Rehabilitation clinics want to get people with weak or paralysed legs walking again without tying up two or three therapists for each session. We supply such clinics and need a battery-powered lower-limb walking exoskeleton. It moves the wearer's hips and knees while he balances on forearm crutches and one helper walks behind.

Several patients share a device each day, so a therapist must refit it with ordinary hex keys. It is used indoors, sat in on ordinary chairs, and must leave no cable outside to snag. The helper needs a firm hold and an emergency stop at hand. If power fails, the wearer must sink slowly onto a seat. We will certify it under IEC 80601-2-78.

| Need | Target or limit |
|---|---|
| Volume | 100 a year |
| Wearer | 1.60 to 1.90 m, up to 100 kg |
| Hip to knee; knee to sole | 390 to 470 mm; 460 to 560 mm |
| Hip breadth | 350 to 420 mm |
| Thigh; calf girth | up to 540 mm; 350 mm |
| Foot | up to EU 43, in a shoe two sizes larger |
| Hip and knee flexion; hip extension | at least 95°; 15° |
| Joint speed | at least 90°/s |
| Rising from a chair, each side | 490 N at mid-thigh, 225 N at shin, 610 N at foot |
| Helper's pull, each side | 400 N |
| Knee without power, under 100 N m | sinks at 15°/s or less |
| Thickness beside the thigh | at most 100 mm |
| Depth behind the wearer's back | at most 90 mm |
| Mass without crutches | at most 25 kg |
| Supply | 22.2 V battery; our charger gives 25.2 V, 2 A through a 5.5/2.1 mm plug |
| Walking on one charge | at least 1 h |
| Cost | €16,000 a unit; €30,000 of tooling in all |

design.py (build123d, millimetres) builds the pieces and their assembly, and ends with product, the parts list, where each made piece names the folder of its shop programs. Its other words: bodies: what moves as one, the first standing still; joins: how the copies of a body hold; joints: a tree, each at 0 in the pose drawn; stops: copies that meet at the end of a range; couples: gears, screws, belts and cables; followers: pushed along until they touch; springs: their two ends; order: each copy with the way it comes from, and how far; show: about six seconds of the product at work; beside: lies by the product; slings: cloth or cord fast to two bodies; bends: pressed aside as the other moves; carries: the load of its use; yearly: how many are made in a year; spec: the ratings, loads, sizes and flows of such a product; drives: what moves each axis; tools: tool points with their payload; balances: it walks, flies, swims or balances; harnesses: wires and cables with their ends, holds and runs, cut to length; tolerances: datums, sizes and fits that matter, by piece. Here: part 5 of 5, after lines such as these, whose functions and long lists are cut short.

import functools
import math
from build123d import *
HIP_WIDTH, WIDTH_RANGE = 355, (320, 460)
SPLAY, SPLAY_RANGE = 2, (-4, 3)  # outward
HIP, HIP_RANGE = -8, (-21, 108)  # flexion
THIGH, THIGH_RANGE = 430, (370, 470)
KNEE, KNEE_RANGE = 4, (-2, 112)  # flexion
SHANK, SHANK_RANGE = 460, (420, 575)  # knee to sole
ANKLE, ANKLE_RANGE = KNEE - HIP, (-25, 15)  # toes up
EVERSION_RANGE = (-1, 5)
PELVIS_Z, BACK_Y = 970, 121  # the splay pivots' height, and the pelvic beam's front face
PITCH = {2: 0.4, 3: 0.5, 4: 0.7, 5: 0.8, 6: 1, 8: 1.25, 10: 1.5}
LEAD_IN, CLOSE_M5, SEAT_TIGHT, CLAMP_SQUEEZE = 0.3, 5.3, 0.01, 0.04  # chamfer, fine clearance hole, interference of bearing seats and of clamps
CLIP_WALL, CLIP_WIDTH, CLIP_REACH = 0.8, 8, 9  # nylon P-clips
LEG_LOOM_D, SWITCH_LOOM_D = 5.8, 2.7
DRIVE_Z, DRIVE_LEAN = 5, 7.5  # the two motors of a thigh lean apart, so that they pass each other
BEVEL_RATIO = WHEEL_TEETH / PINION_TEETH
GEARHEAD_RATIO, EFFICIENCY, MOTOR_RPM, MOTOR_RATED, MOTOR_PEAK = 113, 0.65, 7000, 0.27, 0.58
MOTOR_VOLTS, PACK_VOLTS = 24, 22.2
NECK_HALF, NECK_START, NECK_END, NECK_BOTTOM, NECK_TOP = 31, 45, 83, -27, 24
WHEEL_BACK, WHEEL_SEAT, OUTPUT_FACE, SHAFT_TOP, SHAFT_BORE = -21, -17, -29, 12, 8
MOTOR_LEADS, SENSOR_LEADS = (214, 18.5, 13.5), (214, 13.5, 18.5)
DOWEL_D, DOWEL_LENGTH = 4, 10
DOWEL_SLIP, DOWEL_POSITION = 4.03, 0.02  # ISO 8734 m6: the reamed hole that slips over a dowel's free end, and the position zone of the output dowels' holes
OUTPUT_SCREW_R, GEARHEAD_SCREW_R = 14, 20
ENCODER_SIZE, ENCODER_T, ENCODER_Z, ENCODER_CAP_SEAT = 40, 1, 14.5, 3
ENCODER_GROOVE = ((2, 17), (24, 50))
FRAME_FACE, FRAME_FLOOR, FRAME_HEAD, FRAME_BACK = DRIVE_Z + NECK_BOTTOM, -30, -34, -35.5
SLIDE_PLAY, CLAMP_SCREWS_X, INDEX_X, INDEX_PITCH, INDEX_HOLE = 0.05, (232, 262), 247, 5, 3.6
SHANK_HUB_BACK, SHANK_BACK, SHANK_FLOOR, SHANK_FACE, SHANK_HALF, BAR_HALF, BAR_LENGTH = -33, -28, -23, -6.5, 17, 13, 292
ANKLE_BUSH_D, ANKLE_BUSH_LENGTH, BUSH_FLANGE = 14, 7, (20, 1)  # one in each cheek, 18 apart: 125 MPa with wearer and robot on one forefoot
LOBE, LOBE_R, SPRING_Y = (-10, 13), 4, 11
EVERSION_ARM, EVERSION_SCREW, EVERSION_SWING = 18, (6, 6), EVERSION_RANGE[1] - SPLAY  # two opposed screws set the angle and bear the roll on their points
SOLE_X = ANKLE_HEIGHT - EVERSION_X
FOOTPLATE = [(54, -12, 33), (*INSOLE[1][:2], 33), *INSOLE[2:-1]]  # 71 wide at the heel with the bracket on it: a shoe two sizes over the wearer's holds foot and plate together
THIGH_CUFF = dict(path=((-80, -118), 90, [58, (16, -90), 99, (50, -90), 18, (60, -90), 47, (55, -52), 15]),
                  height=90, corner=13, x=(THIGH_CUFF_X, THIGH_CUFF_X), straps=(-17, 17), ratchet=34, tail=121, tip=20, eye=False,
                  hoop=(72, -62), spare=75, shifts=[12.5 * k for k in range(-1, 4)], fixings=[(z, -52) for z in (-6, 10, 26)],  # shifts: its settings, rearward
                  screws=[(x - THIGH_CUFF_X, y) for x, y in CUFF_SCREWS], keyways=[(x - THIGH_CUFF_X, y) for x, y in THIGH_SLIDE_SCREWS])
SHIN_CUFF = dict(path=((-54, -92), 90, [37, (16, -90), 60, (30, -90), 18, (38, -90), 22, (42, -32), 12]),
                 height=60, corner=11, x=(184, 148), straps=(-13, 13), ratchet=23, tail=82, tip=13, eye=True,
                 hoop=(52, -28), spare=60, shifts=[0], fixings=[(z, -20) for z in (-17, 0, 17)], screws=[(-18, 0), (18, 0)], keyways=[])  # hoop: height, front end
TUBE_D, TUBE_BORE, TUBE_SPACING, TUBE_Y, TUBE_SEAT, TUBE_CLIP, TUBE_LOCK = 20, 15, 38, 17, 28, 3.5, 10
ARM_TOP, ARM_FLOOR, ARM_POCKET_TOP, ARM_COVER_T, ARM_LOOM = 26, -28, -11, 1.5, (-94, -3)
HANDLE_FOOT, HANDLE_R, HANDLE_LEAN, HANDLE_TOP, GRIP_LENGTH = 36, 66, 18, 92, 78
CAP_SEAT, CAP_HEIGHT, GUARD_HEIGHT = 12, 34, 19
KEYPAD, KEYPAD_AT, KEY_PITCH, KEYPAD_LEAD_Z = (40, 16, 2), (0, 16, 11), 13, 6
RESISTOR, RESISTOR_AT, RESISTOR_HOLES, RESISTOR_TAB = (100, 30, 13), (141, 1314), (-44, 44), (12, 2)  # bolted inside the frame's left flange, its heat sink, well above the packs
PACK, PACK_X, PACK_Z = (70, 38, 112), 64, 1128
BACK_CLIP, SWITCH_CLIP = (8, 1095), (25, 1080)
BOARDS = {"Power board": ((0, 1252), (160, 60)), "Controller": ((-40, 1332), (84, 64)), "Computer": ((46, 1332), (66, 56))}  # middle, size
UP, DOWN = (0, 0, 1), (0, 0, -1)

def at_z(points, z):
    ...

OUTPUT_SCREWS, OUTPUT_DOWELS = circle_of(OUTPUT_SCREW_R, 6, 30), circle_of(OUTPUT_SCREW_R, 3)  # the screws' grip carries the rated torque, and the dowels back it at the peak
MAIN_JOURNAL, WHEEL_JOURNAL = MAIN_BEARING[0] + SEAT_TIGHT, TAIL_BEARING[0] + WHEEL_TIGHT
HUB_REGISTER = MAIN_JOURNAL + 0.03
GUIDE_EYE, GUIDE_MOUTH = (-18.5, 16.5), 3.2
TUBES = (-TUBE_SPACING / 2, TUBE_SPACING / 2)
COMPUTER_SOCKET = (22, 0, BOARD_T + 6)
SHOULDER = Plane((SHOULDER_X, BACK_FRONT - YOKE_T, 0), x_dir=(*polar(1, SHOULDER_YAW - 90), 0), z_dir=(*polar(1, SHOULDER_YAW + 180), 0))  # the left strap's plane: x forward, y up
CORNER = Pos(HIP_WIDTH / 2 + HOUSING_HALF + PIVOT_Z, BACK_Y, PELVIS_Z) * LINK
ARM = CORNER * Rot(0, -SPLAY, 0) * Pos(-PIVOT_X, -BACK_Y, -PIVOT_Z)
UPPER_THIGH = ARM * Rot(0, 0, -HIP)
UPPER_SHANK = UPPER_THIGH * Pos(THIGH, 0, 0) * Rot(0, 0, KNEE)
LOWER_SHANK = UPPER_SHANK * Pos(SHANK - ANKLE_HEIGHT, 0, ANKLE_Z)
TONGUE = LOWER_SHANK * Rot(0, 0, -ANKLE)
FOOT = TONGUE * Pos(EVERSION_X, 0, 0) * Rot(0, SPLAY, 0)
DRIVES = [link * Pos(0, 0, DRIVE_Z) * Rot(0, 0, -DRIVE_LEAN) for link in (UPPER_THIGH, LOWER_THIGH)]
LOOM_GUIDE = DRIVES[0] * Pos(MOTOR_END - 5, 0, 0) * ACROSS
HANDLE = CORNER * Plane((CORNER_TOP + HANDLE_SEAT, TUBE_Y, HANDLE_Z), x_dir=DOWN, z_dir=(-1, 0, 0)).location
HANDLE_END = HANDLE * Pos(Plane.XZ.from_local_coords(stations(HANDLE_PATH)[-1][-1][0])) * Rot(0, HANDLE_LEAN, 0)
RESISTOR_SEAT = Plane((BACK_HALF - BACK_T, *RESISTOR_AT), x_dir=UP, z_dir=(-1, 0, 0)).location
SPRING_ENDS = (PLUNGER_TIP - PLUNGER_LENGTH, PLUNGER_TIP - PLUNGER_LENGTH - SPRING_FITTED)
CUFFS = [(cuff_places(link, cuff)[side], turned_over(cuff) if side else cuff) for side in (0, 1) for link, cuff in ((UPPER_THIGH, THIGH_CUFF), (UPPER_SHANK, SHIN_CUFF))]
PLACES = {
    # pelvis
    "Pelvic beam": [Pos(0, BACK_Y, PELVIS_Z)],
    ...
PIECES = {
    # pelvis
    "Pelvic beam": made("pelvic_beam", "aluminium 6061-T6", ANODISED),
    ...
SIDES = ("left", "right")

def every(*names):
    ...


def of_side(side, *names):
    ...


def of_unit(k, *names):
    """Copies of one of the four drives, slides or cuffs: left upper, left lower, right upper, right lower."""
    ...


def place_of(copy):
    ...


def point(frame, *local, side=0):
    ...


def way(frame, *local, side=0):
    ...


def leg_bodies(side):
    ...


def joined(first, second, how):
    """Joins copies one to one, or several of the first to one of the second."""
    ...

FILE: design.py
def all_joins():
    """Every metal thread takes medium threadlocker; the screws that a therapist sets have a nylon patch instead."""
    joins = []
    for first, second, how in (
            ("Press nut", "Back frame", "press"), ("Standoff", "Back frame", "press"), ("Battery stud", "Back frame", "press"),  # self-clinching
            ("Battery", "Battery mat", "glue"), ("Backpack cover", "Back lid", "glue"), ("Corset pad", "Corset", "glue"), ("Back pad", "Back frame", "glue"),
            ("Sacral pad", "Back frame", "glue"),  # these five hold by hook-and-loop
            ("Main bearing outer ring", "Case lid", "press"), ("Main bearing inner ring", "Output shaft", "press"), ("Tail bearing outer ring", "Gear case", "press"),
            ("Tail bearing inner ring", "Output shaft", "press"),  # a j6 push fit against the wheel's hub
            ("Pinion bearing outer ring", "Gear case", "press"), ("Pinion bearing inner ring", "Bevel pinion", "press"), ("Pinion circlip", "Bevel pinion", "snap"),
            ("Frame dowel", "Gear case", "press"), ("Output dowel", "Output shaft", "press"),  # m6 in H7, shut in between two blind holes
            ("Bevel wheel", "Output shaft", "press"), ("Ankle pin", "Ankle tongue", "press"), ("Back floor", "Back lid", "glue"),
            ("Magnet holder", "Output shaft", "glue"), ("Encoder magnet", "Magnet holder", "glue"), ("Thermal pad", "Gear case", "glue"), ("Tube circlip", "Slide tube", "snap"),
            ("Handle grip", "Handle", "glue"), ("Battery pad", "Battery", "glue"), ("Battery mat", "Back frame", "glue"), ("Light pipe", "Back lid", "glue"), ("Keypad", "Power toggle cap", "glue"),
            ("Yoke insert", "Shoulder yoke", "press"),  # knurled and set hot
            ("Shin cuff pad", "Shin cuff", "glue"), ("Shoulder pad", "Shoulder strap", "glue"), ("Chest tail", "Chest strap left", "sew")):
        joins += joined(every(first), every(second), how)
    joins += joined(every("Stop button cap", "Power toggle cap"), every("Handle"), "glue") + joined(every("Loom guide"), every("Motor")[::2], "glue")
    joins += joined(every("Loom grommet"), every("Slide tube")[::2], "press") + joined(every("Switch grommet"), every("Slide tube")[1::2], "press")
    for side in (0, 1):
        pairs = [("Splay pin", "Pelvic arm", "press"),  # m6 in H7, shut in at both ends
                 ("Ankle bush", "Lower shank", "press"),  # sold oversize for an H7 bore and drawn as fitted
                 ("Eversion pin", "Foot bracket", "press"), ("Bracket pad", "Foot bracket", "glue"), ("Sill pad", "Foot bracket", "glue"), ("Shank sleeve", "Upper shank", "glue"),
                 ("Slide tube", "Corner block", "press"), ("Thigh cuff pad", "Thigh cuff", "glue"), ("Insole", "Footplate", "glue"), ("Ankle pad", "Shank cover", "glue"),
                 *[(name, "Outer thigh cover", "glue") for name in ("Front cover block", "Rear cover block", "Knee flap")],
                 ("Shoulder tab", "Shoulder strap", "sew"), ("Shoulder tab", "Ladder lock", "sew"), ("Side strap", "Ladder lock", "tie"), ("Chest strap", "Shoulder strap", "sew"),
                 ("Strap tail", "Side strap", "sew")]
        pairs += [("Outer hip gaiter", "Arm cover", "glue"), ("Inner hip gaiter", "Pelvic arm", "glue"),  # all hems of the gaiters hold by hook-and-loop
                  ("Outer knee gaiter", "Skirt hoop", "glue"), *[(f"{face} knee gaiter", "Gaiter collar", "glue") for face in ("Outer", "Inner")],
                  *[(f"{face} hip gaiter", f"{face} thigh cover", "glue") for face in ("Outer", "Inner")]]
        for end in ("hip", "knee"):
            pairs.append((f"Outer {end} gaiter", f"Inner {end} gaiter", "sew"))
            pairs += [(f"{face} {end} trim", f"{face} thigh cover", "glue") for face in ("Outer", "Inner")]
        for first, second, how in pairs:
            joins += joined(of_side(side, first), of_side(side, second), how)
        joins += joined(of_side(side, "Side strap"), every("Corset"), "tie") + joined(of_side(side, "Skirt hoop"), of_side(side, "Gearhead")[1:], "glue")
        # one end of the chest buckle is sewn on; the other is laced through its bars, where the length is set
        joins += joined(of_side(side, "Chest strap"), every("Chest buckle"), "sew")  # the waist buckle hangs in the loops of its belt
    return joins


# ================================================================ tolerances
def output_face(face, inward, register):
    """The dowel holes of an output shaft or hub are placed as one pattern, from its seat and its register."""
    holes = at_z(OUTPUT_DOWELS, face + inward * DOWEL_LENGTH / 4)
    return {"datums": [(-OUTPUT_SCREW_R, 0, face), (-register / 2, 0, face + 2 * LEAD_IN)],
            "features": [{"at": at, "size": "H7", "position": DOWEL_POSITION} for at in holes]}


TOLERANCES = {"Output shaft": output_face(OUTPUT_FACE, 1, MAIN_JOURNAL),
              **{f"{link} {side}": output_face(DRIVE_Z + OUTPUT_FACE, -1, HUB_REGISTER) for link in ("Pelvic arm", "Upper shank") for side in SIDES}}


# ================================================================ joints
INDEX_OUT, SETTER_EASED, SETTERS = 7 * 360, 2.5 * 360, ("outer setter", "inner setter")


def leg_joints(side):
    """The same values move both legs alike: out, flexion, longer, toes up."""
    own, name = functools.partial(of_side, side), lambda word: f"{SIDES[side]} {word}"
    raised = {name("hip"): 60 - HIP}  # a leg is fitted, and its ankle is free, with the foot off the floor

    def joint(word, kind, on, moves, frame, axis, limits=None, drawn=0, **more):
        turning = -1 if side and kind == "hinge" else 1
        return dict(name=name(word), type=kind, on=name(on) if on else "pelvis", moves=name(moves), at=point(frame, 0, 0, 0, side=side),
                    axis=way(frame, *axis, side=side) * turning, **({"range": [v - drawn for v in limits]} if limits else {}), **more)

    return [
        joint("width", "slide", None, "corner", CORNER, UP, [w / 2 for w in WIDTH_RANGE], HIP_WIDTH / 2, holds_by=["Pelvic beam-1", own("Slide tube")[0]]),
        joint("splay", "hinge", "corner", "arm", CORNER, (0, -1, 0), SPLAY_RANGE, SPLAY, after=raised, holds_by=own("Corner block", "Pelvic arm")),
        joint("hip", "hinge", "arm", "thigh", ARM, DOWN, HIP_RANGE, HIP),
        joint("hip pinion", "hinge", "thigh", "hip pinion", DRIVES[0] * Pos(NECK_END, 0, 0), (1, 0, 0)),
        joint("thigh index", "screw", "thigh", "thigh index", PLACES["Index screw"][0], UP, (0, INDEX_OUT), pitch=PITCH[5], comes_out=True),
        joint("thigh length", "slide", "thigh", "lower thigh", UPPER_THIGH * Pos(INDEX_X, 0, FRAME_FLOOR), (1, 0, 0), THIGH_RANGE, THIGH,
              after={**raised, name("thigh index"): INDEX_OUT}, holds_by=[own("Clamp plate")[0], *own("Lower thigh frame")]),
        joint("knee", "hinge", "lower thigh", "shank", UPPER_SHANK, UP, KNEE_RANGE, KNEE),
        joint("knee pinion", "hinge", "lower thigh", "knee pinion", DRIVES[1] * Pos(NECK_END, 0, 0), (1, 0, 0)),
        joint("shank index", "screw", "shank", "shank index", PLACES["Index screw"][1], UP, (0, INDEX_OUT), pitch=PITCH[5], comes_out=True),
        joint("shank length", "slide", "shank", "lower shank", UPPER_SHANK * Pos(INDEX_X, 0, SHANK_FLOOR), (1, 0, 0), SHANK_RANGE, SHANK,
              after={**raised, name("shank index"): INDEX_OUT}, holds_by=[own("Clamp plate")[1], *own("Lower shank")]),
        joint("ankle", "hinge", "lower shank", "tongue", TONGUE, DOWN, ANKLE_RANGE, ANKLE, after=raised, holds_by="load"),
        joint("plunger", "slide", "lower shank", "plunger", PLACES["Ankle plunger"][0], UP, (-0.9, 7.6)),
        *[joint(word, "screw", "foot", word, place, UP, (0, INDEX_OUT), pitch=PITCH[EVERSION_SCREW[0]], comes_out=True) for word, place in zip(SETTERS, PLACES["Eversion screw"])],
        joint("eversion", "hinge", "tongue", "foot", FOOT, (0, -1, 0), EVERSION_RANGE, after={**raised, **{name(word): SETTER_EASED for word in SETTERS}},
              holds_by=[own("Eversion screw")[1], *own("Ankle tongue")])]


def leg_stops(side):
    own = functools.partial(of_side, side)
    ends = {"width": [["Pelvic beam-1", *own("Corner block")], ["Pelvic beam-1", own("Tube circlip")[0]]],
            "splay": [[*own("Corner block"), own("Splay screw")[0]]] * 2,
            "thigh length": [[*own("Lower thigh frame"), own("Clamp screw")[k]] for k in (1, 0)],
            "shank length": [[*own("Lower shank"), own("Clamp screw")[k]] for k in (3, 2)],
            "ankle": [own("Ankle tongue", "Lower shank"), own("Ankle tongue", "Ankle stop screw")],
            "eversion": [own("Ankle tongue", "Foot bracket")] * 2}
    return [{"joint": joint["name"], "at": at, "between": pair} for joint in leg_joints(side) for at, pair in zip(joint.get("range", ()), ends.get(joint["name"].split(" ", 1)[1], ()))]


def gaiter_pushers(side):
    """What presses the gaiters' cloth aside as the joints bend."""
    return (("hip", of_side(side, "Corner block", "Slide tube")),  # the sleeve stays on the pelvic arm and folds in front of these
            ("knee", of_side(side, "Shank cover", "Lower shank")))


DRIVEN = [f"{side} {joint}" for side in SIDES for joint in ("hip", "knee")]
TOTAL_RATIO = GEARHEAD_RATIO * BEVEL_RATIO


# ================================================================ order of assembly
def put(members, direction=None, travel=60):
    """Without a direction, along the first copy's own axis."""
    return {"put": members, "from": Vector(direction or way(place_of(members[0]), *UP)), "travel": travel}


def group(name, steps, direction, travel=120):
    return [{"group": name, "steps": steps}, put(["@" + name], direction, travel)]


def threaded(members):
    return {"put": members, "in_place": "threaded"}


def drive_steps(k):
    own, frame, name = functools.partial(of_unit, k), PLACES["Gear case"][k], DRIVEN[k]
    out, back, aside = way(frame, *UP), way(frame, 1, 0, 0), way(PLACES["Motor module"][k], *UP)
    rings = lambda bearing: own(f"{bearing} bearing inner ring", f"{bearing} bearing outer ring")
    return [
        {"put": own("Gear case")}, put(rings("Tail"), -out),
        *group(f"{name} pinion set", [{"put": own("Bevel pinion")}, put(rings("Pinion")[::2], back), put(own("Cup spacer")), put(rings("Pinion")[1::2]), put(own("Pinion circlip"))], back),
        put(own("Lid gasket"), -out),
        *group(f"{name} output set", [{"put": own("Case lid")}, put(rings("Main")),
                                      *group(f"{name} wheel", [{"put": own("Output shaft")}, *[put([key]) for key in own("Wheel key")], put(own("Bevel wheel")),
                                                               put(own("Output dowel"), -out)], out),  # pressed to half their length, with the shaft's tail on the anvil
                                      put(own("Magnet holder")), put(own("Encoder magnet"))], -out),
        put(own("Lid screw")),
        *group(f"{name} gearmotor", [{"put": own("Gearhead", "Gearhead shaft", "Motor", "Motor encoder")}, put(own("Motor key")), put(own("Motor flange"), -back), put(own("Gearhead screw"))], back),
        put(own("Flange screw"), travel=190), put(own("Encoder board")), put(own("Encoder cap")), put(own("Encoder screw")),
        put(own("Thermal pad", "Module spacer"), aside), put(own("Motor module")), put(own("Module screw")), put(own("Frame dowel"), -out),
        *([] if k % 2 else [put(of_side(k // 2, "Loom guide"), back), put(of_side(k // 2, "Loom clip")[2:]), put(of_side(k // 2, "Clip screw")[1:2])])]


def cuff_steps(k):
    """The open hoop goes on first; the shell's wings are held open while its own screws go in."""
    kind, own, frame = ("Thigh", "Shin")[k % 2], functools.partial(of_unit, k), CUFFS[k][0]
    hoop, shell, liner, pad, straps, screws = (of_side(k // 2, f"{kind} {part}") for part in ("hoop", "cuff", "liner", "cuff pad", "strap", "cuff screw"))
    from_inside = lambda members: {"put": members, "path": [way(place_of(members[0]), *UP) * 20, way(frame, *UP) * 60]}
    return [put(hoop, way(frame, 0, -1, 0), 40), put(screws, travel=30),
            *group(f"{SIDES[k // 2]} {kind.lower()} cuff", [{"put": shell}, put(own("Ratchet")), put(liner, travel=20), put(own("Ratchet screw"), travel=20)], way(frame, -0.3, -1, 0), 40),
            from_inside(own("Shell screw")[:-1]), from_inside(own("Shell screw")[-1:]), put(pad, travel=100), *[threaded([strap]) for strap in straps], put(own("Strap screw"))]


def pelvis_steps(side):
    own, out, switch = functools.partial(of_side, side), way(CORNER, *UP, side=side), ("Stop button", "Power toggle")[side]
    top = way(HANDLE_END, *UP, side=side)
    outer, inner = (-top, top) if side else (top, -top)
    return [
        *group(f"{SIDES[side]} slide", [{"put": own("Corner block")}, put(own("Slide tube"), -out), put(own("Tube screw")),
                                        put(own("Loom grommet", "Switch grommet"), -out)], out, 140),
        put(own("Tube circlip"), -out, 20), put(own("Width screw")), put(own("Handle")), put(own("Handle washer")), put(own("Handle screw")), put(own("Handle grip"), travel=110),
        *group(switch.lower(), [{"put": every(f"{switch} cap")}, put(every(switch), outer, 70), put(every(f"{switch} nut"), inner, 70), *[put(every("Keypad"))] * side], top),
        *group(f"{SIDES[side]} pelvic arm", [{"put": own("Pelvic arm")}, put(own("Splay pin"), (0, 1, 0)), put(own("Loom clip")[1:2]), put(own("Clip screw")[:1])], (0, -1, 0)),
        put(own("Splay washer")), put(own("Splay screw"))]


def thigh_steps(side):
    own, hip, knee = functools.partial(of_side, side), 2 * side, 2 * side + 1
    out = way(ARM, *UP, side=side)
    return [*group(f"{SIDES[side]} thigh unit", [
        {"put": own("Upper thigh frame")}, put(own("Lower thigh frame")), put(of_unit(hip, "Clamp plate")), put(of_unit(hip, "Clamp screw", "Index screw")),
        put(own("Thigh clip")), put(own("Clip screw")[2:]),
        *group(f"{DRIVEN[hip]} drive", drive_steps(hip), out), *group(f"{DRIVEN[knee]} drive", drive_steps(knee), out), put(own("Frame screw"))], out),
        put(of_unit(hip, "Output screw"))]


def lower_leg_steps(side):
    own, knee = functools.partial(of_side, side), 2 * side + 1
    out, down, sole = way(ARM, *UP, side=side), way(UPPER_SHANK, 1, 0, 0, side=side), way(TONGUE, 1, 0, 0, side=side)
    inward = way(FOOT, *DOWN, side=side)
    return [
        *group(f"{SIDES[side]} lower leg", [
            {"put": own("Upper shank")}, put(own("Shank sleeve"), out), put(own("Gaiter collar"), down, 200), put(own("Collar screw")),
            *group(f"{SIDES[side]} ankle hinge", [
                {"put": own("Lower shank")}, *[put(own(name), down, 100) for name in ("Ankle stop screw", "Spring screw", "Spring seat", "Ankle spring", "Ankle plunger")],
                *[{"put": [bush], "path": [way(place_of(bush), *UP) * (ANKLE_BUSH_LENGTH + 1), down * 50]} for bush in own("Ankle bush")],  # drawn into its cheek from inside the fork
                put(own("Ankle tongue"), down), put(own("Ankle pin")),
                put(of_unit(knee, "Clamp plate")), put(own("Shank cover"), -down, 330), put(own("Shank cover screw")), put(own("Ankle pad"), -out)], down, 220),
            put(of_unit(knee, "Clamp screw", "Index screw")),
            *group(f"{SIDES[side]} footplate", [{"put": own("Footplate")}, put(own("Foot bracket"), UP), put(own("Footplate screw")), put(own("Insole"), inward, 110),
                                                put(own("Sill pad"), inward), put(own("Bracket pad"), inward)], sole),
            put(own("Eversion pin")), *[put([screw]) for screw in own("Eversion screw")]], -out, 60),
        put(of_unit(knee, "Output screw"))]


def cover_steps(side):
    own, out = functools.partial(of_side, side), way(ARM, *UP, side=side)
    return [
        put(own("Arm cover")), put(own("Arm cover screw")), put(own("Skirt hoop"), out),
        put(own("Inner hip gaiter", "Inner knee gaiter"), -out), put(own("Outer hip gaiter", "Outer knee gaiter"), out),
        *group(f"{SIDES[side]} inner cover", [{"put": own("Inner thigh cover")}, put(own("Inner hip trim", "Inner knee trim"), -out)], -out, 40), put(own("Cover screw")),
        *group(f"{SIDES[side]} outer cover", [{"put": own("Outer thigh cover")}, put(own("Outer hip trim", "Outer knee trim"), out, 80),
                                              put(own("Front cover block", "Rear cover block"), -out), put(own("Knee flap"), travel=30)], out, 80),
        put(own("Block screw")[:2]), put(own("Block screw")[2:]), put(own("Shin cuff block"), -out),
        *cuff_steps(2 * side), *cuff_steps(2 * side + 1)]


def back_steps():
    rear, front = (0, 1, 0), (0, -1, 0)
    return [
        *group("back unit", [
            {"put": every("Back frame")}, put(every("Press nut")), put(every("Standoff", "Battery stud"), front),
            put(every("Brake resistor"), rear), put(every("Resistor screw")), put(every("Resistor nut")), put(every(*BOARDS)), put(every("Board screw")),
            put(["Waist belt-1"], front), put(every("Waist buckle"), (-1, 0, 0), 12), threaded(["Waist belt-2"]), put(every("Belt clamp"), UP), put(every("Belt screw")),
            put(every("Battery mat")), put(every("Battery"), rear), put(every("Battery pad")), put(every("Battery strap"), rear), put(every("Battery nut", "Lid post")), put(every("Lid post screw")),
            put(every("Loom clip")[::3] + every("Switch clip")), put(every("Back clip washer")), put(every("Back clip screw"))], front),
        *[put(of_side(side, "Horn screw")) for side in (0, 1)], *pelvis_steps(0), *pelvis_steps(1), put(every("Back frame screw"))]


def closing_steps():
    rear, front = (0, 1, 0), (0, -1, 0)
    steps = [*group("beam cover", [{"put": every("Beam plate")}, put(every("Charge socket"))], rear), put(every("Beam plate screw")), put(every("Corset"), UP, 340),
             *group("lid", [{"put": every("Back lid")}, put(every("Back floor"), front)], rear, 90), put(every("Back lid screw", "Light pipe")), put(every("Backpack cover"), rear, 90),
             put(every("Shoulder yoke", "Back pad"), front), put(every("Corset screw", "Yoke screw")), put(every("Corset pad"), UP, 170), put(every("Sacral pad"), front)]
    for side in (0, 1):
        own, ahead = functools.partial(of_side, side), way(SHOULDER.location, 1, 0, 0, side=side)
        steps += [put(own("Yoke insert")), *group(f"{SIDES[side]} padded strap", [{"put": own("Shoulder strap")}, put(own("Shoulder pad"), DOWN, 180)], ahead, 60),
                  put(own("Shoulder washer")), put(own("Shoulder screw")), put(own("Shoulder tab"), ahead), put(own("Ladder lock"), DOWN), threaded(own("Side strap")), threaded(own("Strap tail"))]
    return [*steps, threaded(["Chest strap left-1"]), put(every("Chest buckle"), (-1, 0, 0), 30), threaded(["Chest strap right-1"]), put(every("Chest tail"), front)]


def dressing_steps(side):
    """A shoe goes on toe first; the crutches stand by."""
    return [{"put": of_side(side, "Shoe"), "turn": {"at": point(FOOT, SOLE_X, FOOTPLATE[4][0], 0, side=side), "axis": (-1, 0, 0), "angle": 18}, "from": (0, -1, 0), "travel": 320},
            put(of_side(side, *[name for name in PLACES if name.startswith("Crutch")]), way(CORNER, *UP, side=side), 200)]


# ================================================================ wiring
# VBAT  22.2 V from two packs, each behind a 20 A fuse and an ideal diode, so that neither charges the other; charged at 25.2 V, 2 A through the socket in the beam.
#       Each pack's own protection board reads its thermistor.
# VMOT  VBAT behind the main switch, which the stop button opens; a 15 A fuse for each leg, 4 A when walking. The controller holds a leg to 15 A,
#       which gives both joints their peak torque up to 14 degrees a second. Silicone wire: AWG16 bears 21 A, AWG14 28 A.
#       What the motors feed back goes into the brake resistor, 160 W for two seconds in sitting down. If its switch sticks, the controller sees it
#       on VSENSE and sounds the alarm, and the resistor's thermal fuse opens.
# +5V   2 A from the power board's converter, behind the toggle: controller, computer, and the RUN line through the stop button's second contact.
# Each motor hangs on its own module by its phase and sensor leads, and so does its joint's encoder. The leg loom brings VMOT, CAN and RUN
# to the hip module, and the knee loom takes them on to the knee module, where the bus is terminated. Pin 1 of every XT plug is its minus.
# Without RUN or without power each module shorts its motor's windings, and a knee under 100 N m gives way at under 10 degrees a second.
# The keypad's lead runs with the toggle's, and on to the controller.
def socket(board, ref, **more):
    return dict(board=board, ref=ref, **more)


def clipped(copy, d):
    return {"by": copy, "at": point(place_of(copy), 0, 0, d / 2 + CLIP_WALL), "along": way(place_of(copy), 0, 1, 0)}


def bushed(copy):
    return {"by": copy, "at": point(place_of(copy), 0, 0, 4), "along": way(place_of(copy), *UP)}


def taped(copy, at, along):
    return {"by": "tape", "on": copy, "at": at, "along": along}


def led(frame, side, *spots):
    return [point(frame, *spot, side=side) for spot in spots]


def twisted(*via):
    return {"via": list(via), "cover": "twisted"}


def pin_to_pin(first, second, nets, size, amps):
    """nets: name and colour for each pin in turn."""
    return [[net, f"{first}.{pin}", f"{second}.{pin}", f"{size} {colour}", amps] for pin, (net, colour) in enumerate((entry.split() for entry in nets.split(", ")), 1)]


BUS, LEG_AMPS = "CANH yellow, CANL green, RUN white", 15
POWER_BOARD = "Power board-1"


def back_harnesses():
    computer = PLACES["Computer"][0]
    return [
        {"name": "Controller link", "after": "Board screw-1", "ends": {"power": socket(POWER_BOARD, "J10"), "controller": socket("Controller-1", "J1")},
         "runs": [["power", 65, "controller"]],
         "wires": pin_to_pin("power", "controller", "+5V red, GND black, CANH yellow, CANL green, ENABLE blue, RUN white, VSENSE violet, KEYS grey", "AWG24 silicone", 1.2)},
        {"name": "Computer link", "after": "Board screw-1",
         "ends": {"controller": socket("Controller-1", "J2"), "computer": {"on": "Computer-1", "by": "JST PH 4", "at": point(computer, *COMPUTER_SOCKET), "out": (0, 1, 0), "row": UP}},
         "runs": [["controller", 65, "computer"]], "wires": pin_to_pin("controller", "computer", "+5V red, GND black, TX orange, RX brown", "AWG24 silicone", 1)},
        {"name": "Resistor lead", "after": "Board screw-1",
         "ends": {"resistor": {"on": "Brake resistor-1", "by": "lead", "at": point(RESISTOR_SEAT, RESISTOR_TAB[0] - RESISTOR[0] / 2, 10, 8), "out": DOWN, "row": (1, 0, 0), "pitch": 3},
                  "power": socket(POWER_BOARD, "J11")},
         "runs": [["resistor", 60, "power"]], "wires": pin_to_pin("resistor", "power", "BRAKE white, VMOT red", "AWG20 silicone", 5)},
        {"name": "Charge lead", "after": "Back frame screw-1",
         "ends": {"inlet": {"on": "Charge socket-1", "by": "solder", "at": point(PLACES["Charge socket"][0], 0, 0, -13), "out": (0, -1, 0), "row": (1, 0, 0), "pitch": 3},
                  "power": socket(POWER_BOARD, "J9")},
         "holds": {name: taped("Back frame-1", (0, BACK_Y + 1.8, z), UP) for name, z in (("low", 1060), ("frame", 1160))},
         "runs": [twisted("inlet", 134, (0, BACK_Y + 12, PELVIS_Z), (0, BACK_Y + 14, 1020), "low", 101, "frame", 95, (-15, BACK_Y + 14, 1196), "power")],
         "wires": pin_to_pin("inlet", "power", "CHARGE red, GND black", "AWG22 silicone", 2)}]


def pack_lead(side):
    return {"name": f"Pack lead {SIDES[side]}", "after": "Battery nut-1",
            "ends": {"pack": {"on": f"Battery-{side + 1}", "by": "lead", "at": point(PLACES["Battery"][0], 22, 4, PACK[2] / 2, side=side), "out": UP, "row": (1, 0, 0), "pitch": 4},
                     "power": socket(POWER_BOARD, f"J{1 + side}")},
            "runs": [["pack", 72, "power"]], "wires": pin_to_pin("pack", "power", f"GND black, PACK_{'LR'[side]} red", "AWG14 silicone", LEG_AMPS)}


def switch_loom(side):
    """Down the handle, through the corner block and the lower slide tube."""
    switch, depth, ref, nets, size, amps = (("Stop button", 24, "J7", "STOP_A red, STOP_B orange, +5V brown, RUN white", "AWG26 silicone", 0.1),
                                            ("Power toggle", 16, "J8", "KEY red, VLOGIC orange", "AWG26 silicone", 0.4))[side]
    down_handle = led(HANDLE, side, (0, 0, HANDLE_FOOT), (0, 0, 0))
    loom = {"name": f"{switch} loom", "after": "Back frame screw-1",
            "ends": {"switch": {"on": f"{switch}-1", "by": "lead", "at": point(HANDLE_END, 0, 0, CAP_HEIGHT - depth, side=side), "out": way(HANDLE_END, *DOWN, side=side), "row": (0, 1, 0), "pitch": 2},
                     "power": socket(POWER_BOARD, ref, fitted_in_place=True)},
            "holds": {"corner": taped(*of_side(side, "Corner block"), point(CORNER, -4, 23.5, -16, side=side), way(CORNER, 1, 0, 0, side=side)),
                      "tube": bushed(f"Switch grommet-{side + 1}"), "frame": clipped(f"Switch clip-{side + 1}", SWITCH_LOOM_D),
                      "top": taped("Back frame-1", point(Pos(), SWITCH_CLIP[0], BACK_Y + 1.5, SWITCH_CLIP[1] + 100, side=side), UP)},
            "runs": [twisted("switch", 217 - depth, *down_handle, "corner", 177, *led(CORNER, side, (12, 20, -17), (TUBES[1], TUBE_Y, -35)), "tube",
                              178, *led(Pos(), side, (22, BACK_Y + 28, PELVIS_Z), (24, BACK_Y + 28, 1020)), "frame", 102, "top", 65, "power")],
            "wires": pin_to_pin("switch", "power", nets, size, amps)}
    if side:
        cap = PLACES["Power toggle cap"][0]
        loom["ends"]["keys"] = {"on": "Keypad-1", "by": "solder", "fitted_in_place": True, "at": point(cap, *KEYPAD_AT[:2], KEYPAD_LEAD_Z), "out": way(cap, 0, -1, 0), "row": way(cap, 1, 0, 0), "pitch": 1.5}
        loom["runs"].append(twisted("keys", 203, point(cap, 0, 3, -10), *down_handle, "corner"))
        loom["wires"] += [[net, f"keys.{pin}", f"power.{pin + 2}", f"{size} {colour}", 0.01] for pin, net, colour in ((1, "KEYS", "grey"), (2, "GND", "black"))]
    return loom


def leg_loom(side):
    """Through the upper slide tube and the pelvic arm, then flat across the hip's axis under the gaiter."""
    back, arm, case = (clipped(copy, LEG_LOOM_D) for copy in of_side(side, "Loom clip"))
    module = of_side(side, "Motor module")[0]
    return {"name": f"Leg loom {SIDES[side]}", "after": of_side(side, "Output screw")[0],
            "ends": {"supply": socket(POWER_BOARD, f"J{3 + side}", fitted_in_place=True, keyed="label"), "bus": socket(POWER_BOARD, f"J{5 + side}", fitted_in_place=True),
                     "hip": socket(module, ("J3", "J1")[side]), "hip bus": socket(module, "J2")},
            "holds": {"top": taped("Back frame-1", point(Pos(), BACK_CLIP[0], BACK_Y + 3.1, BACK_CLIP[1] + 80, side=side), UP), "back": back, "tube": bushed(f"Loom grommet-{side + 1}"), "arm": arm, "case": case},
            "runs": [["supply", 85, "top"], twisted("bus", 78, "top"), twisted("top", 82, "back"),
                     twisted("back", 165, *led(Pos(), side, (6, BACK_Y + 18, 1010)), "tube",
                             290, *led(CORNER, side, (TUBES[0], TUBE_Y, -36)), *led(ARM, side, (ARM_LOOM[0], BACK_Y, ARM_LOOM[1]), (ARM_LOOM[0], 96, ARM_LOOM[1]), (-84, 56, 20)), "arm",
                             101, *led(ARM, side, (-12, 4, 29.5)), "case"),
                     ["case", 105, *led(DRIVES[0], side, (52, 46, 16), (78, 58, -8)), "hip"], twisted("case", 62, *led(DRIVES[0], side, (44, 48, 18)), "hip bus")],
            "wires": pin_to_pin("supply", "hip", f"GND black, VMOT_{'LR'[side]}>VMOT red", "AWG16 silicone", LEG_AMPS) + pin_to_pin("bus", "hip bus", BUS, "AWG26 silicone", 0.1)}


def knee_loom(side):
    """Along the hip motor, then in a loop behind the housing's front wall that takes up the thigh's setting."""
    hip, knee = of_side(side, "Motor module")
    along = way(DRIVES[0], 1, 0, 0, side=side)
    return {"name": f"Knee loom {SIDES[side]}", "after": of_side(side, "Frame screw")[0],
            "ends": {"hip": socket(hip, ("J1", "J3")[side]), "hip bus": socket(hip, "J4"), "knee": socket(knee, ("J3", "J1")[side]), "knee bus": socket(knee, "J4")},
            "holds": {"gearhead": taped(of_side(side, "Gearhead")[0], point(DRIVES[0], 135, 12, 25.8, side=side), along),
                      "guide": {"by": f"Loom guide-{side + 1}", "at": point(LOOM_GUIDE, *GUIDE_EYE, 0, side=side), "along": along}, "clip": clipped(f"Thigh clip-{side + 1}", LEG_LOOM_D)},
            "runs": [["hip", 105, *led(DRIVES[0], side, (92, 63, 16), (84, 48, 21), (98, 24, 26.5)), "gearhead"],
                     twisted("hip bus", (115, 92)[side], *led(DRIVES[0], side, (86, 50, 12), (96, 28, 26.5)), "gearhead"),
                     twisted("gearhead", 108, *led(DRIVES[0], side, (190, -2, 25)), "guide", 275, *led(UPPER_THIGH, side, (300, -52, 19), (385, -54, 17), (411, -54, 0), (385, -53, -19)), "clip"),
                     ["clip", 48, "knee"], twisted("clip", (38, 65)[side], "knee bus")],
            "wires": pin_to_pin("hip", "knee", "GND black, VMOT red", "AWG16 silicone", LEG_AMPS) + pin_to_pin("hip bus", "knee bus", BUS, "AWG26 silicone", 0.1)}


def motor_leads(k):
    side, frame, (motor, gearhead, module) = k // 2, DRIVES[k % 2], of_unit(k, "Motor", "Gearhead", "Motor module")
    forward = way(frame, -1, 0, 0, side=side)
    lead = lambda at: {"on": motor, "by": "lead", "at": point(frame, *at, side=side), "out": forward, "pitch": 0.3}
    return {"name": f"Motor leads {DRIVEN[k]}", "after": of_unit(k, "Module screw")[0],
            "ends": {"winding": lead(MOTOR_LEADS), "sensors": lead(SENSOR_LEADS), "bridge": socket(module, "J5"), "inputs": socket(module, "J6")},
            "holds": {"gearhead": taped(gearhead, point(frame, 140, 21, 20.5, side=side), forward)},
            "runs": [["winding", 77, "gearhead", 80, *led(frame, side, (116, 34, 18), (112, 58, 10)), "bridge"],
                     twisted("sensors", 77, "gearhead", (75, 90)[side], *led(frame, side, (112, 40, 12), (101, 50, 8)), "inputs")],
            "wires": pin_to_pin("winding", "bridge", "U red, V black, W white", "AWG18 silicone", 8)
            + pin_to_pin("sensors", "inputs", "+5V green, GND blue, HALL1 yellow, HALL2 brown, HALL3 grey, ENC_A orange, ENC_B violet, ENC_I white", "AWG28 PTFE", 0.1)}


def encoder_lead(k):
    side, frame, (board, module, case) = k // 2, DRIVES[k % 2], of_unit(k, "Encoder board", "Motor module", "Gear case")
    start, end = (Vector(*spot, ENCODER_Z + 1.2) for spot in ENCODER_GROOVE)
    return {"name": f"Encoder lead {DRIVEN[k]}", "after": board,
            "ends": {"encoder": socket(board, "J1"), "module": socket(module, "J7", after=of_unit(k, "Module screw")[0])},
            "holds": {"groove": taped(case, point(frame, *(start + end) / 2, side=side), way(frame, *(end - start), side=side))},
            "runs": [twisted("encoder", 36, "groove", 62, *led(frame, side, (27, 51, 15), (40, 54, 6)), "module")],
            "wires": pin_to_pin("encoder", "module", "+3V3 red, GND black, CS white, SCK yellow, MISO green, MOSI blue", "AWG30 PTFE", 0.1)}


def gait(left, right, seconds):
    """Hip, knee and ankle angles of both legs."""
    return {"move": {f"{side} {joint}": angle - drawn for side, angles in zip(SIDES, (left, right))
                     for joint, angle, drawn in zip(("hip", "knee", "ankle"), angles, (HIP, KNEE, ANKLE))}, "seconds": seconds}


STAND, SWING, STRIKE, STANCE, PUSH, STAIR = (HIP, KNEE, ANKLE), (26, 62, 12), (28, 6, -6), (8, 21, 13), (-19, 10, 6), (70, 85, 12)
STRIDE = [gait(SWING, STANCE, 0.8), gait(STRIKE, PUSH, 0.8), gait(STANCE, SWING, 0.8), gait(PUSH, STRIKE, 0.8)]
WEARER_KG = 100
WEARER_LEG = [("Footplate", TONGUE, (40, -55, -45), 0.0145), ("Shin hoop", UPPER_SHANK, (167, 0, -82), 0.0465), ("Thigh hoop", UPPER_THIGH, (186, 0, -106), 0.1)]  # centre of mass, share


def rising_loads(side):
    """What the wearer puts on one side in rising from a chair, and a helper's pull."""
    own = lambda name: of_side(side, name)[0]
    return [{"on": own(name), "newtons": newtons, "way": way(frame, *direction, side=side), "at": point(frame, *at, side=side)} for name, newtons, frame, direction, at in (
        ("Thigh hoop", 490, UPPER_THIGH, (0, 1, 0), (THIGH_CUFF["x"][side], 85, -108)), ("Shin hoop", 225, UPPER_SHANK, (0, -1, 0), (SHIN_CUFF["x"][side], 58, -85)),
        ("Footplate", 610, FOOT, (-1, 0, 0), (SOLE_X, -140, -39)), ("Handle", 400, HANDLE_END, (0, 1, 0), (0, 0, -CAP_SEAT - GRIP_LENGTH / 2)))]


product = {
    "name": "Lower-limb walking exoskeleton",
    "yearly": 100,
    "balances": True,  # it walks, and its wearer keeps the balance on crutches
    "pieces": PIECES,
    "bodies": {"pelvis": every("Pelvic beam"), **leg_bodies(0), **leg_bodies(1)},
    "joins": all_joins(),
    "tolerances": TOLERANCES,
    "joints": leg_joints(0) + leg_joints(1),
    "stops": leg_stops(0) + leg_stops(1),
    "couples": [{"follows": f"{name} pinion", "drive": name, "ratio": BEVEL_RATIO, "between": of_unit(k, "Bevel pinion", "Bevel wheel")} for k, name in enumerate(DRIVEN)],
    "followers": [{"joint": f"{name} plunger", "between": of_side(side, "Ankle plunger", "Ankle tongue"), "toward": -1} for side, name in enumerate(SIDES)],

    "springs": [{"copy": f"Ankle spring-{side + 1}", "from": [f"{name} lower shank", point(LOWER_SHANK, SPRING_ENDS[1], SPRING_Y, 0, side=side)],
                 "to": [f"{name} plunger", point(LOWER_SHANK, SPRING_ENDS[0], SPRING_Y, 0, side=side)]} for side, name in enumerate(SIDES)],
    "slings": [[f"{face} {end} gaiter {name}-1", f"{name} {upper}", f"{name} {lower}"] for name in SIDES
               for end, upper, lower in (("hip", "thigh", "arm"), ("knee", "lower thigh", "shank")) for face in ("Outer", "Inner")],
    "bends": [[gaiter, other] for side in (0, 1) for end, others in gaiter_pushers(side) for gaiter in of_side(side, f"Outer {end} gaiter", f"Inner {end} gaiter") for other in others],
    # the gearing runs back and has no spring-applied brake: after a lasting fault the helper cuts the power to lower the wearer onto a seat
    "drives": [{"joint": name, "by": of_unit(k, "Motor", "Gearhead shaft"), "rated": int(MOTOR_RATED * TOTAL_RATIO * EFFICIENCY), "peak": int(MOTOR_PEAK * TOTAL_RATIO * EFFICIENCY),
                "speed": int(6 * MOTOR_RPM * PACK_VOLTS / MOTOR_VOLTS / TOTAL_RATIO), "brake": False} for k, name in enumerate(DRIVEN)],
    "beside": every(*[name for name in PLACES if name.startswith("Crutch")]),
    "tools": [{"on": of_side(side, name)[0], "at": point(frame, *centre, side=side), "payload_kg": round(part * WEARER_KG, 2)} for side in (0, 1) for name, frame, centre, part in WEARER_LEG],
    "carries": [{"on": every("Footplate left", "Footplate right"), "newtons": round(9.81 * WEARER_KG)}],
    "order": [{"put": every("Pelvic beam")}, *back_steps(), *thigh_steps(0), *thigh_steps(1), *lower_leg_steps(0), *lower_leg_steps(1),
              *cover_steps(0), *cover_steps(1), *closing_steps(), *dressing_steps(0), *dressing_steps(1)],
    "harnesses": [*back_harnesses(), *[loom(side) for side in (0, 1) for loom in (pack_lead, switch_loom, leg_loom, knee_loom)], *[lead(k) for k in range(4) for lead in (motor_leads, encoder_lead)]],
    "show": [*STRIDE, gait(STAND, STAND, 0.6), gait(STAIR, STAND, 1.2), gait(STAND, STAND, 1.2)],
    "spec": {"grams": 25000 + 2 * 615, "volts": PACK_VOLTS, "loads": rising_loads(0) + rising_loads(1)},  # grams: the device and its two crutches
}
